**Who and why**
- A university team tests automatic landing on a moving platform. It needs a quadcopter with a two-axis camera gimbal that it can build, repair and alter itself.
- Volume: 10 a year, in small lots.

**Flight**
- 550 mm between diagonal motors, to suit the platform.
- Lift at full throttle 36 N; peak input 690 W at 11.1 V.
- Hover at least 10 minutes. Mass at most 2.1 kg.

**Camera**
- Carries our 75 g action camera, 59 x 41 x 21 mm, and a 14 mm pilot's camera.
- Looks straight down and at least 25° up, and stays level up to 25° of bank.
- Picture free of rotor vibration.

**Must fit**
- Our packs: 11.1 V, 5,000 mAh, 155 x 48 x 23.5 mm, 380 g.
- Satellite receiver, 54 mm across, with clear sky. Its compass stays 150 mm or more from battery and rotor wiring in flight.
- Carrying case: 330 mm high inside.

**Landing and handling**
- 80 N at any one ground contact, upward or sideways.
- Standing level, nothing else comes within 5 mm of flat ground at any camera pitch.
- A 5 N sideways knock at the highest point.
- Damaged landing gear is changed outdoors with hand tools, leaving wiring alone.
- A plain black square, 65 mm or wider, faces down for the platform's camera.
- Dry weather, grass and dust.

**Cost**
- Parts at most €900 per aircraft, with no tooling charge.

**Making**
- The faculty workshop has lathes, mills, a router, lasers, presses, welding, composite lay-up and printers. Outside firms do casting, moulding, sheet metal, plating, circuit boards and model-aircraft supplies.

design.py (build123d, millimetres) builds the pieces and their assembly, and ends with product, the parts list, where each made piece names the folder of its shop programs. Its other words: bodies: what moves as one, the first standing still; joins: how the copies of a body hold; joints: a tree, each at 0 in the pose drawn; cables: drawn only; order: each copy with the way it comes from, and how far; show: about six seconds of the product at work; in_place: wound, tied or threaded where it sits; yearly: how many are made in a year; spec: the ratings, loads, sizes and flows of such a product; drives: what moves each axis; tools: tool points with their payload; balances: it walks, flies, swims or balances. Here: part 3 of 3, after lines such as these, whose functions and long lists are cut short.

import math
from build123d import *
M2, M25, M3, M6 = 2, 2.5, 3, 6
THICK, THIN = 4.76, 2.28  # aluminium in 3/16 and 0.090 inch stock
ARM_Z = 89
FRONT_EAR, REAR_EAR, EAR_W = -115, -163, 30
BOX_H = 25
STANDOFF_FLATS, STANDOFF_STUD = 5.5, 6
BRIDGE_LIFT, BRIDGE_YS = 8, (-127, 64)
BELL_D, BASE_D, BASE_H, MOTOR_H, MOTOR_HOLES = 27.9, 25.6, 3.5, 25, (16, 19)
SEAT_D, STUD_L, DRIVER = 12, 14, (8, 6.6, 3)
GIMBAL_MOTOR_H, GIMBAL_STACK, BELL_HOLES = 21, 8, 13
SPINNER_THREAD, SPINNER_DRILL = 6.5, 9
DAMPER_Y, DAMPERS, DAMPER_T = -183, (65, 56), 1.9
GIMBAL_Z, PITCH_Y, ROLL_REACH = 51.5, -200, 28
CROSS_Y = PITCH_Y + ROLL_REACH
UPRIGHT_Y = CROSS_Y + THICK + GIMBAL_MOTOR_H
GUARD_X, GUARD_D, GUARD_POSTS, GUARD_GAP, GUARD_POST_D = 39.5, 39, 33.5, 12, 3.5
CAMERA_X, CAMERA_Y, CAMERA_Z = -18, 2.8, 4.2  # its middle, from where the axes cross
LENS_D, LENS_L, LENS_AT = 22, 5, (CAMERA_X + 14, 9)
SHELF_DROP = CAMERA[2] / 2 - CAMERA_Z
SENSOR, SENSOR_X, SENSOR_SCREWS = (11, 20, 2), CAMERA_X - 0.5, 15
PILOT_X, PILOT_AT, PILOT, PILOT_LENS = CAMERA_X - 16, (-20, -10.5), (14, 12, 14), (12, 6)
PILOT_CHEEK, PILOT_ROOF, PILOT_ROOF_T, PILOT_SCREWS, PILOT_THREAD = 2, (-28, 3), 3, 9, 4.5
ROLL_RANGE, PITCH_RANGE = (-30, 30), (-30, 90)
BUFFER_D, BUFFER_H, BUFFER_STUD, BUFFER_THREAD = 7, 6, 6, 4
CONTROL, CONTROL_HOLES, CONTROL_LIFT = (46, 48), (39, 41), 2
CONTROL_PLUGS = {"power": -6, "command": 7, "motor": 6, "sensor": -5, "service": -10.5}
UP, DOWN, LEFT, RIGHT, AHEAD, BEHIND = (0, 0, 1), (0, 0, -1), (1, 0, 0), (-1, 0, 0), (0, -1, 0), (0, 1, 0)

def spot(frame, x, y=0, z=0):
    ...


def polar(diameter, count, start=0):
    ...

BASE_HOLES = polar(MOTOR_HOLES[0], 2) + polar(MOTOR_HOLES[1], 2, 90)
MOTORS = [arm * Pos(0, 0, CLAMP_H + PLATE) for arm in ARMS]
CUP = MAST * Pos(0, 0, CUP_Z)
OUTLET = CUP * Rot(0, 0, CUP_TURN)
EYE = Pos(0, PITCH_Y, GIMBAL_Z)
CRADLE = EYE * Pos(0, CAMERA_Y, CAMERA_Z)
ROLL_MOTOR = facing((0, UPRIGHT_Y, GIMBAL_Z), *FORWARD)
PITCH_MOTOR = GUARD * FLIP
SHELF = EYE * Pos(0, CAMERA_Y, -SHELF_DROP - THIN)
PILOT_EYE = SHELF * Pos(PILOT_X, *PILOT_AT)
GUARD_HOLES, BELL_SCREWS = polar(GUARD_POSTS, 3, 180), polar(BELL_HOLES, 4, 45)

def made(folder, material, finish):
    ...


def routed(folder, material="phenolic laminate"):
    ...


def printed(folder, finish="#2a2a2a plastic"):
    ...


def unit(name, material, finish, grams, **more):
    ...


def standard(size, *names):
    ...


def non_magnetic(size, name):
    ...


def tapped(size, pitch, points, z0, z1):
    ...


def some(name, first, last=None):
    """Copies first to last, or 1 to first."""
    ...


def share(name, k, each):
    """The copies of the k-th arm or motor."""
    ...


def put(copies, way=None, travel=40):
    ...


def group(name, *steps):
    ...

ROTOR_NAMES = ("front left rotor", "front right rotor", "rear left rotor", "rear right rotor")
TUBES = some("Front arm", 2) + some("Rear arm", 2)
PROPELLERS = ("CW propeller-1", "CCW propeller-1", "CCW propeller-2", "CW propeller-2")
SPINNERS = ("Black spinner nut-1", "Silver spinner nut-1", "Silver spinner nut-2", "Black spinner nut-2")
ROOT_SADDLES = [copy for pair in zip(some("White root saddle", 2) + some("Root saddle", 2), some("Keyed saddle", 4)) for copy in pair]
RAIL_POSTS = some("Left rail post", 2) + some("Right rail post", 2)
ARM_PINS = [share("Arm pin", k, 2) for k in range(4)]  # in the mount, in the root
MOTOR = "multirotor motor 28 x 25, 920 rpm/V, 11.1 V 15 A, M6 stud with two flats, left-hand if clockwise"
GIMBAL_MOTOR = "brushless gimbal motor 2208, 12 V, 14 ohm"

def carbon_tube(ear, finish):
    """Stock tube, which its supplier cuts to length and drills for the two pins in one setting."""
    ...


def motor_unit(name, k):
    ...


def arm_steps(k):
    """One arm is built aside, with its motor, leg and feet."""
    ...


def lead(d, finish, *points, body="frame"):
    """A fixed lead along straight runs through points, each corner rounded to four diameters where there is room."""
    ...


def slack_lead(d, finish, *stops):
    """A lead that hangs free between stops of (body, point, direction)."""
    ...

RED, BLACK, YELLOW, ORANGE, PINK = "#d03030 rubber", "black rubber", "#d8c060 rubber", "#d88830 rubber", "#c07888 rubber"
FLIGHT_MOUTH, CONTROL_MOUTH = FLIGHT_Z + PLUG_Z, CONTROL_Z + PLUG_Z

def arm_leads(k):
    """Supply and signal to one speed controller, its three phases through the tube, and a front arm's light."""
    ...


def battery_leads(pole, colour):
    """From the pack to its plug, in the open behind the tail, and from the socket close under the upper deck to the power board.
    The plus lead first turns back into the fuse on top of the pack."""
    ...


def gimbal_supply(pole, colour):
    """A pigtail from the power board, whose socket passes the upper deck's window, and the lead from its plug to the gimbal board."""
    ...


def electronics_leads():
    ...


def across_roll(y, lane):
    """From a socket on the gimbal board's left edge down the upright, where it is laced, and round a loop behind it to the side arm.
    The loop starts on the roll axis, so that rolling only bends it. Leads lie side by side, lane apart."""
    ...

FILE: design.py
def sensor_leads(side):
    """One of two pairs (5 V with clock, ground with data) to the camera sensor; its supply core goes on to the pilot's camera.
    It hangs in a bow 48 long from the guard's rim, at the middle of the pitch range, to the shelf: these are 43 apart at most."""
    dy, tap = side * 0.7, SENSOR_X - 3
    rim_y, rim_z = polar(GUARD_D + 4 + 2 * dy, 1, sum(PITCH_RANGE) / 2 - math.degrees(math.atan2(SHELF_DROP + THIN + 3, CAMERA_Y)))[0]
    return [slack_lead(1.2, BLACK, *across_roll(DAMPER_Y + CONTROL_PLUGS["sensor"] + dy, 2.5 + dy),
                       ("roll link", spot(EYE, GUARD_X - 3, rim_y + 7, rim_z + 7), (0.2, -1, -0.4)), ("roll link", spot(EYE, GUARD_X - 1, rim_y, rim_z), (0.1, 0, -1)),
                       ("pitch link", spot(SHELF, LENS_AT[0] + 6, dy, -3), (-0.6, -0.2, 0.8)), ("pitch link", spot(SHELF, LENS_AT[0], dy, -2.5), (-1, 0, -0.3)),
                       ("pitch link", spot(SHELF, SENSOR_X + 5, dy, -7), RIGHT),
                       ("pitch link", spot(SHELF, SENSOR_X, dy, -SENSOR[2] - 1), UP)),
            lead(1, RED if side > 0 else BLACK, spot(SHELF, tap, 3 + dy, -SENSOR[2]), spot(SHELF, tap, 3 + dy, PILOT_AT[1]),
                 spot(SHELF, PILOT_X - dy, dy, PILOT_AT[1]), spot(PILOT_EYE, -dy, PILOT[1] / 2), body="pitch link")]


def gimbal_leads():
    edge, roll_base = CONTROL[0] / 2, UPRIGHT_Y - BASE_H / 2
    return [
        lead(1.8, BLACK, (-edge, DAMPER_Y, CONTROL_MOUTH), (-edge - 11, DAMPER_Y, CONTROL_MOUTH), (-edge - 11, CROSS_Y + 2, ARM_Z + 5), (-edge - 2, roll_base, ARM_Z - 6),
             (-edge - 2, roll_base, GIMBAL_Z), (-BELL_D / 2, roll_base, GIMBAL_Z)),
        slack_lead(2, BLACK, *across_roll(DAMPER_Y + CONTROL_PLUGS["motor"], 0), ("roll link", spot(EYE, GUARD_X - BASE_H / 2, BELL_D / 2), AHEAD)),
        *[cable for side in (1, -1) for cable in sensor_leads(side)],
    ]


# Rails:
#   11.1 V, 62 A peak: battery, 80 A fuse on top of it, 10 AWG leads, XT90 plug (90 A, the only isolator), power board; from there 15 A to each speed controller (20 A fuses),
#     0.3 A to the converter (1 A fuse), and 1.8 A to the gimbal board with both motors at full drive, 2 A on a full pack
#     (3 A fuse, 20 AWG, XT30 pair, then four 28 AWG cores and four 1 A contacts a pole at the board)
#   5 V, 0.7 A: the power board's converter, to the flight board and from it to the pilot receiver, data radio, satellite receiver, compass and lights
#   5 V, 0.3 A: the gimbal board's converter, to its processor, the camera sensor and the pilot camera
#   3.3 V, 0.1 A: the flight board's regulator, to its processor, inertial sensor and barometer
# The flight pack has no protection board and is charged off the aircraft; a divider and the buzzer warn when it runs low, and the speed controllers cut off.
# Rotors: flight board, signal lead, speed controller, three phases through the arm. Roll and pitch: a three-phase driver each on the gimbal board.
# The camera sensor closes both gimbal loops. There are no brakes, encoders or stop button: the pilot disarms by radio, and the controllers stop without a signal.
CABLES = [*[cable for k in range(4) for cable in arm_leads(k)], *battery_leads(1, RED), *battery_leads(-1, BLACK),
          *gimbal_supply(1, RED), *gimbal_supply(-1, BLACK), *electronics_leads(), *gimbal_leads()]

product = {
    "name": "Quadcopter with two-axis camera gimbal",
    "yearly": 10,  # a student team's test aircraft, built a few at a time
    "balances": True,
    "pieces": {
        "Lower deck": routed("lower_deck", "FR4"), "Upper deck": routed("upper_deck", "FR4"), "Side plate": routed("side_plate"),
        "Front wall": routed("front_wall"), "Rail bridge": routed("rail_bridge"), "Motor plate": routed("motor_plate"),
        "Battery tray": routed("battery_tray"),
        "Upper damper plate": made("upper_damper_plate", "aluminium 6061-T6", "black anodised"),
        "Lower damper plate": made("lower_damper_plate", "aluminium 6061-T6", "black anodised"),
        "Marker plate": made("marker_plate", "ABS", "black plastic"),
        "Rail": made("rail", "aluminium 6061-T6", "aluminium"),
        "Root saddle": printed("root_saddle"), "White root saddle": printed("root_saddle", "white plastic"), "Keyed saddle": printed("keyed_saddle"),
        "Root cap": printed("root_cap"), "White root cap": printed("root_cap", "white plastic"),
        "Mount cap": printed("mount_cap"), "Mount saddle": printed("mount_saddle"), "Tube bush": printed("tube_bush"), "Leg": printed("leg"),
        "Left rail post": printed("left_rail_post"), "Right rail post": printed("right_rail_post"), "Tray clamp": printed("tray_clamp"),
        "Mast saddle": printed("mast_saddle", "#4a464c plastic"), "Gimbal crosspiece": printed("gimbal_crosspiece"),
        "Lens hood": printed("lens_hood", "#8c8c90 plastic"), "Pilot bracket": printed("pilot_bracket", "#4a4440 plastic"),
        "Foot pad": made("foot_pad", "rubber", "black rubber"),
        "Battery pad": made("battery_pad", "foam", "black foam"), "Barometer foam": made("barometer_foam", "foam", "black foam"),
        "Silver spinner nut": made("spinner_nut", "aluminium 6061-T6", "aluminium"),
        "Mast foot": made("mast_foot", "aluminium 6061-T6", "black anodised"), "Mast head": made("mast_head", "aluminium 6061-T6", "black anodised"),
        "Mast plate": made("mast_plate", "aluminium 6061-T6", "black anodised"), "Compass cup": made("compass_cup", "aluminium 6061-T6", "aluminium"),
        "Upright": made("upright", "aluminium 6061-T6", "black anodised"), "Roll arm": made("roll_arm", "aluminium 6061-T6", "black anodised"),
        "Side arm": made("side_arm", "aluminium 6061-T6", "aluminium"), "Motor guard": made("motor_guard", "aluminium 6061-T6", "grey anodised"),
        "Camera bracket": made("camera_bracket", "aluminium 6061-T6", "black anodised"),
        "Camera shelf": made("camera_shelf", "aluminium 6061-T6", "black anodised"),
        "Power board": made("power_board", "FR4", "green"), "Flight board": made("flight_board", "FR4", "green"),
        "Gimbal board": made("gimbal_board", "FR4", "green"),

        "Motor base": unit(MOTOR, "aluminium 7075", "black anodised", 6, threads=tapped(M3, 0.5, BASE_HOLES, 0, BASE_H)),
        "Motor stator": unit(MOTOR, "copper on silicon steel", "copper", 22.3),
        "Motor bearing": unit(MOTOR, "bearing steel", "steel", 0.7),
        "Motor bell": unit(MOTOR, "aluminium and steel", "black anodised", 23.3,
                           threads=[{"male": True, "d": M6, "pitch": 1, "from": [0, 0, MOTOR_H + DRIVER[2]], "to": [0, 0, MOTOR_H + STUD_L]}]),
        "Black spinner nut": unit("propeller nut M6 left-hand, sold with the clockwise motor", "aluminium", "black anodised", 2.3,
                                  threads=tapped(M6, 1, [(0, 0)], 0, SPINNER_THREAD)),
        "Disc spring": unit("conical spring washer DIN 2093 A 12.5, as fitted: pressed flat from 1 to 0.7", "spring steel 51CrV4", "steel", 0.51),
        "Front arm": carbon_tube(FRONT_EAR, "white paint"), "Rear arm": carbon_tube(REAR_EAR, "#1e1e20 plastic"),
        "Mast rod": unit("pultruded carbon fibre rod 4 x 123", "carbon fibre", "#1e1e20 plastic", 2.4),
        "Board buffer": unit("rubber buffer mount 7 x 6 M3, stud 6 mm and tapped hole", "steel and rubber", "black rubber", 0.9,
                             threads=[{"male": True, "d": M3, "pitch": 0.5, "from": [0, 0, 0], "to": [0, 0, -BUFFER_STUD]},
                                      *tapped(M3, 0.5, [(0, 0)], BUFFER_H, BUFFER_H - BUFFER_THREAD)]),
        "CW propeller": unit("propeller 10 x 4.5, clockwise, hub 6 with flats", "PA6-GF30", "#3c3a38 plastic", 11),
        "CCW propeller": unit("propeller 10 x 4.5, anticlockwise, hub 6 with flats", "PA6-GF30", "#3c3a38 plastic", 11),
        "Gimbal motor base": unit(GIMBAL_MOTOR, "aluminium", "aluminium", 6.5, threads=tapped(M25, 0.45, BASE_HOLES, 0, BASE_H)),
        "Gimbal motor stator": unit(GIMBAL_MOTOR, "copper on silicon steel", "copper", 15),
        "Gimbal motor bearing": unit(GIMBAL_MOTOR, "bearing steel", "steel", 0.7),
        "Gimbal motor bell": unit(GIMBAL_MOTOR, "aluminium and steel", "black anodised", 17,
                                  threads=tapped(M25, 0.45, BELL_SCREWS, GIMBAL_MOTOR_H, GIMBAL_MOTOR_H - BASE_H)),
        "Damper ball": unit("gimbal damper ball 16.5 x 12, for 9 mm holes", "rubber", "black rubber", 1.8),
        "Battery": unit("lithium polymer flight pack 3S 11.1 V 5000 mAh 30 C", "lithium polymer", "#e04850 plastic", 380),
        "Main fuse": unit("maxi blade fuse 80 A 32 V, with crimped terminals, in shrink sleeve", "PA6", "black plastic", 15),
        "Battery plug": unit("XT90 plug 90 A", "PA6", "#c8a860 plastic", 7), "Battery socket": unit("XT90 socket 90 A", "PA6", "#c8a860 plastic", 7),
        "Gimbal plug": unit("XT30 plug 30 A", "PA6", "#c8a860 plastic", 1), "Gimbal socket": unit("XT30 socket 30 A", "PA6", "#c8a860 plastic", 1),
        "Battery strap": unit("hook-and-loop strap 25 x 300", "fabric", "#d8ccd0 fabric", 6, flexible=True),
        "Camera strap": unit("hook-and-loop strap 16 x 150", "fabric", "#24407c fabric", 2, flexible=True),
        "Speed controller": unit("brushless speed controller 30 A, 11.1 V, in shrink sleeve", "FR4", "black plastic", 25),
        "Cable tie": unit("cable tie 2.5 x 100, nylon, 80 N", "pa66", "black plastic", 0.3, flexible=True),
        "Pilot receiver": unit("radio control receiver 2.4 GHz, 5 V", "ABS", "black plastic", 12),
        "Data radio": unit("serial data radio 433 MHz, 5 V, with aerial", "ABS", "black plastic", 18),
        "Satellite receiver": unit("satellite receiver, 54 mm case, 5 V", "ABS", "black plastic", 28),
        "Compass": unit("compass module HMC5883L, 5 V", "FR4", "blue plastic", 1),
        "Cable boot": unit("cable boot for a 5.5 mm hole", "rubber", "black rubber", 0.4),
        "Status light": unit("addressable light module WS2812, 5 V 0.3 W", "FR4", "#d030b0 plastic", 0.8),
        "Camera sensor": unit("inertial sensor module MPU-6050, 5 V", "FR4", "green plastic", 1.2),
        "Action camera": unit("action camera 59 x 41 x 21, with its own cell", "PC", "#747472 plastic", 75),
        "Filter glass": unit("neutral density filter glass 27 x 24 x 1", "glass", "#080808 plastic", 1.6),
        "Pilot camera": unit("pilot's camera 14 x 14 with video transmitter, 5 V 1 W", "ABS", "black plastic", 5,
                             threads=[{"male": False, "d": M2, "pitch": 0.4, "from": [s * PILOT[0] / 2, 0, 0], "to": [s * (PILOT[0] / 2 - PILOT_THREAD), 0, 0]} for s in (1, -1)]),

        "Body spacer": unit("aluminium round spacer M3 x 25, threaded, outside 6", "aluminium", "black anodised", 1.51, threads=tapped(M3, 0.5, [(0, 0)], 0, BOX_H)),
        "Bridge spacer": unit("male-female hexagon standoff M3 x 8 + 6, 5.5 across flats, aluminium", "aluminium", "grey anodised", 0.57,
                              threads=[{"male": True, "d": M3, "pitch": 0.5, "from": [0, 0, 0], "to": [0, 0, -STANDOFF_STUD]},
                                       *tapped(M3, 0.5, [(0, 0)], BRIDGE_LIFT, BRIDGE_LIFT - STANDOFF_STUD)]),
        "Guard post": unit("aluminium pillar M2 x 12, threaded, outside 3.5", "aluminium", "aluminium", 0.22, threads=tapped(M2, 0.4, [(0, 0)], 0, GUARD_GAP)),
        "Power board spacer": unit("round spacer M3 x 3, bore 3.2, outside 6, nylon", "pa6", "natural white nylon", 0.07),
        "Gimbal board spacer": unit("round spacer M2 x 2, bore 2.2, outside 4, nylon", "pa6", "natural white nylon", 0.02),
        **standard("ISO7380 M3x5", "Motor screw", "Flight board screw"), **non_magnetic("ISO7380 M3x5", "Cup screw"),
        **standard("ISO7380 M3x6", "Spacer screw", "Floor screw", "Saddle screw", "Bridge screw"), **standard("ISO7380 M3x10", "Saddle bolt"),
        **standard("ISO7380 M3x14", "Crosspiece screw"), **standard("ISO7380 M3x16", "Leg bolt", "Tray screw"),
        "Power board screw": {"bought": "ISO7380 M3x16", "finish": "blackened steel"},  # its head shows on the black marker
        **standard("ISO7380 M3x18", "Post screw"), **standard("ISO7380 M3x25", "Root screw"), **standard("ISO7380 M3x30", "Mount screw"),
        **standard("ISO7380 M2.5x5", "Pitch motor screw"), **standard("ISO7380 M2.5x6", "Upright screw", "Side arm screw", "Shelf screw"),
        **standard("ISO7380 M2.5x8", "Mast foot screw", "Roll motor screw", "Roll arm screw", "Bracket screw"),
        **standard("ISO4762 M2x4", "Sensor screw"), **standard("ISO4762 M2x5", "Pilot bracket screw"),
        **standard("ISO4762 M2x6", "Ring screw", "Guard screw", "Pilot camera screw"), **standard("ISO4762 M2x8", "Gimbal board screw"),
        **standard("ISO4026 M3x6", "Mast set screw"), **standard("ISO4032 M2", "Gimbal board nut"), **standard("ISO4032 M3", "Marker spacer"),
        **standard("ISO2338 3x6", "Arm pin"), **non_magnetic("ISO2338 2x6", "Compass dowel"), **standard("CLINCH M3", "Crosspiece insert"),
        **standard("ISO10511 M3", "Mount nut", "Leg nut", "Power board nut", "Buffer nut"),
        **standard("INSERT M3x4", "Root insert", "Floor insert", "Post insert", "Tray insert", "Saddle insert", "Lug insert"),
    },
    "bodies": {
        "frame": ["Lower deck-1"],
        **{name: [f"Motor bell-{k + 1}", PROPELLERS[k], f"Disc spring-{k + 1}", SPINNERS[k]] for k, name in enumerate(ROTOR_NAMES)},
        "roll link": ["Gimbal motor bell-1", "Roll arm-1", *some("Roll arm screw", 4), "Side arm-1", *some("Side arm screw", 2), *some("Guard post", 3),
                      *some("Ring screw", 3), "Motor guard-1", *some("Guard screw", 3), *some("Pitch motor screw", 4),
                      "Gimbal motor base-2", "Gimbal motor stator-2", *share("Gimbal motor bearing", 1, 2)],
        "pitch link": ["Gimbal motor bell-2", "Camera bracket-1", *some("Bracket screw", 4), "Camera shelf-1", *some("Shelf screw", 2),
                       "Camera sensor-1", *some("Sensor screw", 2), "Pilot bracket-1", *some("Pilot bracket screw", 2), "Pilot camera-1",
                       *some("Pilot camera screw", 2), "Action camera-1", "Lens hood-1", "Filter glass-1", "Camera strap-1"],
    },
    "joins": [
        *[[bush, tube, "glue"] for k, tube in enumerate(TUBES) for bush in share("Tube bush", k, 2)],
        *[[pin, f"{saddle}-{k + 1}", "press"] for k, pins in enumerate(ARM_PINS) for pin, saddle in zip(pins, ("Mount saddle", "Keyed saddle"))],
        *[[dowel, "Mast head-1", "press"] for dowel in some("Compass dowel", 2)],
        *[[nut, "Upper damper plate-1", "press"] for nut in some("Crosspiece insert", 2)],
        *[[pad, f"Leg-{k + 1}", "press"] for k in range(4) for pad in share("Foot pad", k, 2)],
        *[[post, f"Rail-{k // 2 + 1}", "clamp"] for k, post in enumerate(RAIL_POSTS)],
        *[[f"Tray clamp-{k + 1}", f"Rail-{k % 2 + 1}", "clamp"] for k in range(4)],
        *[[clamp, f"Rail-{k}", "clamp"] for k in (1, 2) for clamp in (f"Mast saddle-{k}", "Gimbal crosspiece-1")],
        # the knurled inserts are melted in with a hot tip
        *[[insert, saddle, "press"] for k, saddle in enumerate(ROOT_SADDLES) for insert in (*share("Root insert", k, 2), f"Floor insert-{k + 1}")],
        *[[f"Post insert-{k + 1}", post, "press"] for k, post in enumerate(RAIL_POSTS)],
        *[[f"Tray insert-{k}", f"Tray clamp-{k}", "press"] for k in range(1, 5)],
        *[[insert, f"Mast saddle-{k}", "press"] for k in (1, 2) for insert in (f"Saddle insert-{k}", f"Saddle insert-{k + 2}", f"Lug insert-{k}")],
        *[[ball, plate, "snap"] for ball in some("Damper ball", 4) for plate in ("Upper damper plate-1", "Lower damper plate-1")],
        ["Cable boot-1", "Compass cup-1", "snap"],
        *[[f"Cable tie-{k}", f"Speed controller-{k}", "tie"] for k in range(1, 5)],
        *[["Battery strap-1", held, "tie"] for held in ("Battery-1", *some("Rail", 2))],
        *[["Camera strap-1", held, "tie"] for held in ("Action camera-1", "Camera shelf-1")],
        # epoxy
        ["Battery socket-1", "Lower deck-1", "glue"], ["Mast head-1", "Mast rod-1", "glue"], ["Mast rod-1", "Mast foot-1", "glue"],
        ["Filter glass-1", "Lens hood-1", "glue"], ["Camera strap-1", "Lens hood-1", "glue"],
        # double-sided tape, which peels off for service
        *[[taped, "Upper deck-1", "glue"] for taped in ("Data radio-1", "Pilot receiver-1", "Gimbal plug-1")], ["Battery pad-1", "Battery tray-1", "glue"], ["Main fuse-1", "Battery-1", "glue"],
        ["Compass-1", "Compass cup-1", "glue"], ["Satellite receiver-1", "Compass cup-1", "glue"],
        *[[f"Status light-{k}", f"Mount saddle-{k}", "glue"] for k in (1, 2)],
        # a strip of tape on each side of the barometer, clear of its ports; the foam gives over the sensor
        ["Barometer foam-1", "Flight board-1", "glue"],
        ["Battery plug-1", "Battery socket-1", "press"], ["Gimbal plug-1", "Gimbal socket-1", "press"],
    ],
    "joints": [
        *[{"name": name, "type": "hinge", "on": "frame", "moves": name, "at": spot(motor, 0), "axis": UP} for name, motor in zip(ROTOR_NAMES, MOTORS)],
        {"name": "roll", "type": "hinge", "on": "frame", "moves": "roll link", "at": spot(ROLL_MOTOR, 0), "axis": BEHIND, "range": ROLL_RANGE},
        {"name": "pitch", "type": "hinge", "on": "roll link", "moves": "pitch link", "at": spot(PITCH_MOTOR, 0), "axis": LEFT, "range": PITCH_RANGE},
    ],
    "drives": [
        # 920 rpm/V is 0.0104 N m/A: 10 A steadily and 15 A at the peak, 8,500 rpm at most
        *[{"joint": name, "by": [f"Motor stator-{k + 1}", f"Motor bell-{k + 1}"], "rated": 0.1, "peak": 0.15, "speed": 51000} for k, name in enumerate(ROTOR_NAMES)],
        *[{"joint": name, "by": [f"Gimbal motor stator-{k}", f"Gimbal motor bell-{k}"], "rated": 0.03, "peak": 0.04, "speed": 200} for k, name in ((1, "roll"), (2, "pitch"))],
    ],
    "tools": [{"on": "Camera shelf-1", "at": spot(CRADLE, CAMERA_X), "payload_kg": 0.075}],
    "cables": CABLES,
    "order": [
        put("Lower deck-1"), put(some("Body spacer", 8), UP), put(some("Spacer screw", 8), DOWN),

        group("marker", put("Marker plate-1"), put(some("Power board screw", 4), DOWN), put(some("Marker spacer", 4), UP)),
        put("@marker", DOWN), put(some("Power board spacer", 4), UP), put("Power board-1", UP), put(some("Power board nut", 4), UP),
        put([*some("Speed controller", 4), "Battery socket-1"], UP), {"put": some("Cable tie", 4), "in_place": "tied"},
        *[group(f"root {k + 1}", put(saddle), put([*share("Root insert", k, 2), f"Floor insert-{k + 1}"], DOWN)) for k, saddle in enumerate(ROOT_SADDLES)],
        put([f"@root {k}" for k in range(1, 9)], UP), put(some("Floor screw", 8), DOWN), put([pins[1] for pins in ARM_PINS], UP),
        *[step for k in range(4) for step in (*arm_steps(k), put(f"@arm {k + 1}", UP, 120))],
        put([*some("White root cap", 2), *some("Root cap", 6)], UP), put([*some("Side plate", 2), *some("Front wall", 2)], UP),
        group("upper deck", put("Upper deck-1"), put(some("Board buffer", 4), UP), put(some("Buffer nut", 4), DOWN), put("Flight board-1", UP),
              put(some("Flight board screw", 4), UP), put(["Barometer foam-1", "Pilot receiver-1", "Gimbal plug-1"], UP), put("Data radio-1", DOWN)),
        put("@upper deck", UP, 80), put(some("Root screw", 16), UP), put("Gimbal socket-1", BEHIND, 12),
        put(some("Bridge spacer", 8), UP), put(some("Rail bridge", 2), UP), put(some("Bridge screw", 8), UP),

        *[group(f"post {k + 1}", put(post), put(f"Post insert-{k + 1}", UP)) for k, post in enumerate(RAIL_POSTS)],
        *[group(f"tray clamp {k}", put(f"Tray clamp-{k}"), put(f"Tray insert-{k}", DOWN)) for k in range(1, 5)],
        *[group(f"saddle {k}", put(f"Mast saddle-{k}"), put([f"Saddle insert-{k}", f"Saddle insert-{k + 2}"], UP), put(f"Lug insert-{k}", way))
          for k, way in ((1, RIGHT), (2, LEFT))],
        group("rails", put(some("Rail", 2)), put(["@saddle 1", "@saddle 2"], AHEAD, 160), put(["@post 1", "@post 3"], AHEAD, 100),
              put(["@tray clamp 1", "@tray clamp 2"], BEHIND, 120), put(["@post 2", "@post 4"], BEHIND, 100), put(["@tray clamp 3", "@tray clamp 4"], BEHIND)),
        put("@rails", UP, 80), put(some("Post screw", 4), DOWN, 60),
        put("Battery tray-1", UP), put(some("Tray screw", 4), UP), put("Battery pad-1", UP),
        group("mast head", put("Mast head-1"), put(some("Compass dowel", 2), UP)),
        group("mast", put("Mast plate-1"), put("Mast foot-1", UP), put(some("Mast foot screw", 2), DOWN), put("Mast rod-1", UP),
              put("Mast set screw-1", LEFT, 15), put("@mast head", UP)),
        put("@mast", UP), put(some("Saddle screw", 4), UP), put("Saddle bolt-1", LEFT), put("Saddle bolt-2", RIGHT),
        put("Compass cup-1", UP), put("Cup screw-1", UP), put("Compass-1", UP),
        put("Cable boot-1", tuple(Vector(spot(OUTLET, 1)) - CUP.position)), put("Satellite receiver-1", UP),

        group("shelf", put("Camera shelf-1"), put(["Camera sensor-1", "Pilot bracket-1"], DOWN),
              put([*some("Sensor screw", 2), *some("Pilot bracket screw", 2)], DOWN), put("Pilot camera-1", DOWN),
              put("Pilot camera screw-1", LEFT, 8), put("Pilot camera screw-2", RIGHT, 8)),
        group("pitch drive", put("Motor guard-1"), put(motor_unit("Gimbal motor", 1), RIGHT), put(some("Pitch motor screw", 4), LEFT),
              put(some("Guard post", 3), RIGHT), put(some("Guard screw", 3), LEFT), put("Side arm-1", RIGHT), put(some("Ring screw", 3), RIGHT),
              put("Camera bracket-1", RIGHT), put(some("Bracket screw", 4), RIGHT), put("@shelf", DOWN), put(some("Shelf screw", 2), DOWN)),
        group("hanger", put("Upper damper plate-1"), put(some("Crosspiece insert", 2), DOWN)),
        group("gimbal", put("Upright-1"), put(motor_unit("Gimbal motor", 0), AHEAD), put(some("Roll motor screw", 4), BEHIND),
              put("Roll arm-1", AHEAD), put(some("Roll arm screw", 4), AHEAD), put("Lower damper plate-1", UP), put(some("Upright screw", 2), UP),
              put(some("Gimbal board spacer", 4), UP), put("Gimbal board-1", UP), put(some("Gimbal board screw", 4), UP),
              put(some("Gimbal board nut", 4), DOWN, 8), put("@pitch drive", AHEAD, 80), put(some("Side arm screw", 2), LEFT),
              put(some("Damper ball", 4), UP), put("@hanger", UP)),
        put("Gimbal crosspiece-1", AHEAD), put("@gimbal", AHEAD, 80), put(some("Crosspiece screw", 2), UP),
        put("Action camera-1", AHEAD), group("hood", put("Lens hood-1"), put("Filter glass-1", AHEAD)), put("@hood", AHEAD),
        {"put": ["Camera strap-1"], "in_place": "threaded"},
        group("pack", put("Battery-1"), put("Main fuse-1", UP)), put("@pack", UP), {"put": ["Battery strap-1"], "in_place": "wound"}, put("Battery plug-1", BEHIND, 100),
        put(list(PROPELLERS), UP), put(some("Disc spring", 4), UP), put(list(SPINNERS), UP),
    ],
    "show": [
        {"move": {"pitch": -25, "roll": 25}, "seconds": 1},
        {"move": {"pitch": 0, "roll": -20, **{name: hand * 360 for name, hand in zip(ROTOR_NAMES, (-1, 1, 1, -1))}}, "seconds": 1.5},
        {"move": {"pitch": 90, "roll": 0, **{name: hand * 1800 for name, hand in zip(ROTOR_NAMES, (-1, 1, 1, -1))}}, "seconds": 2, "steady": True},
        {"move": {"pitch": 0, **{name: hand * 2880 for name, hand in zip(ROTOR_NAMES, (-1, 1, 1, -1))}}, "seconds": 1.5, "steady": True},
    ],
    "spec": {
        "grams": 1910,
        "volts": 11.1, "watts": 690,
        # a 10 x 4.5 propeller at 0.15 N m and 7,600 rpm
        "loads": [{"on": propeller, "newtons": 9, "way": UP, "at": spot(motor, 0, 0, MOTOR_H)} for propeller, motor in zip(PROPELLERS, MOTORS)],
    },
}
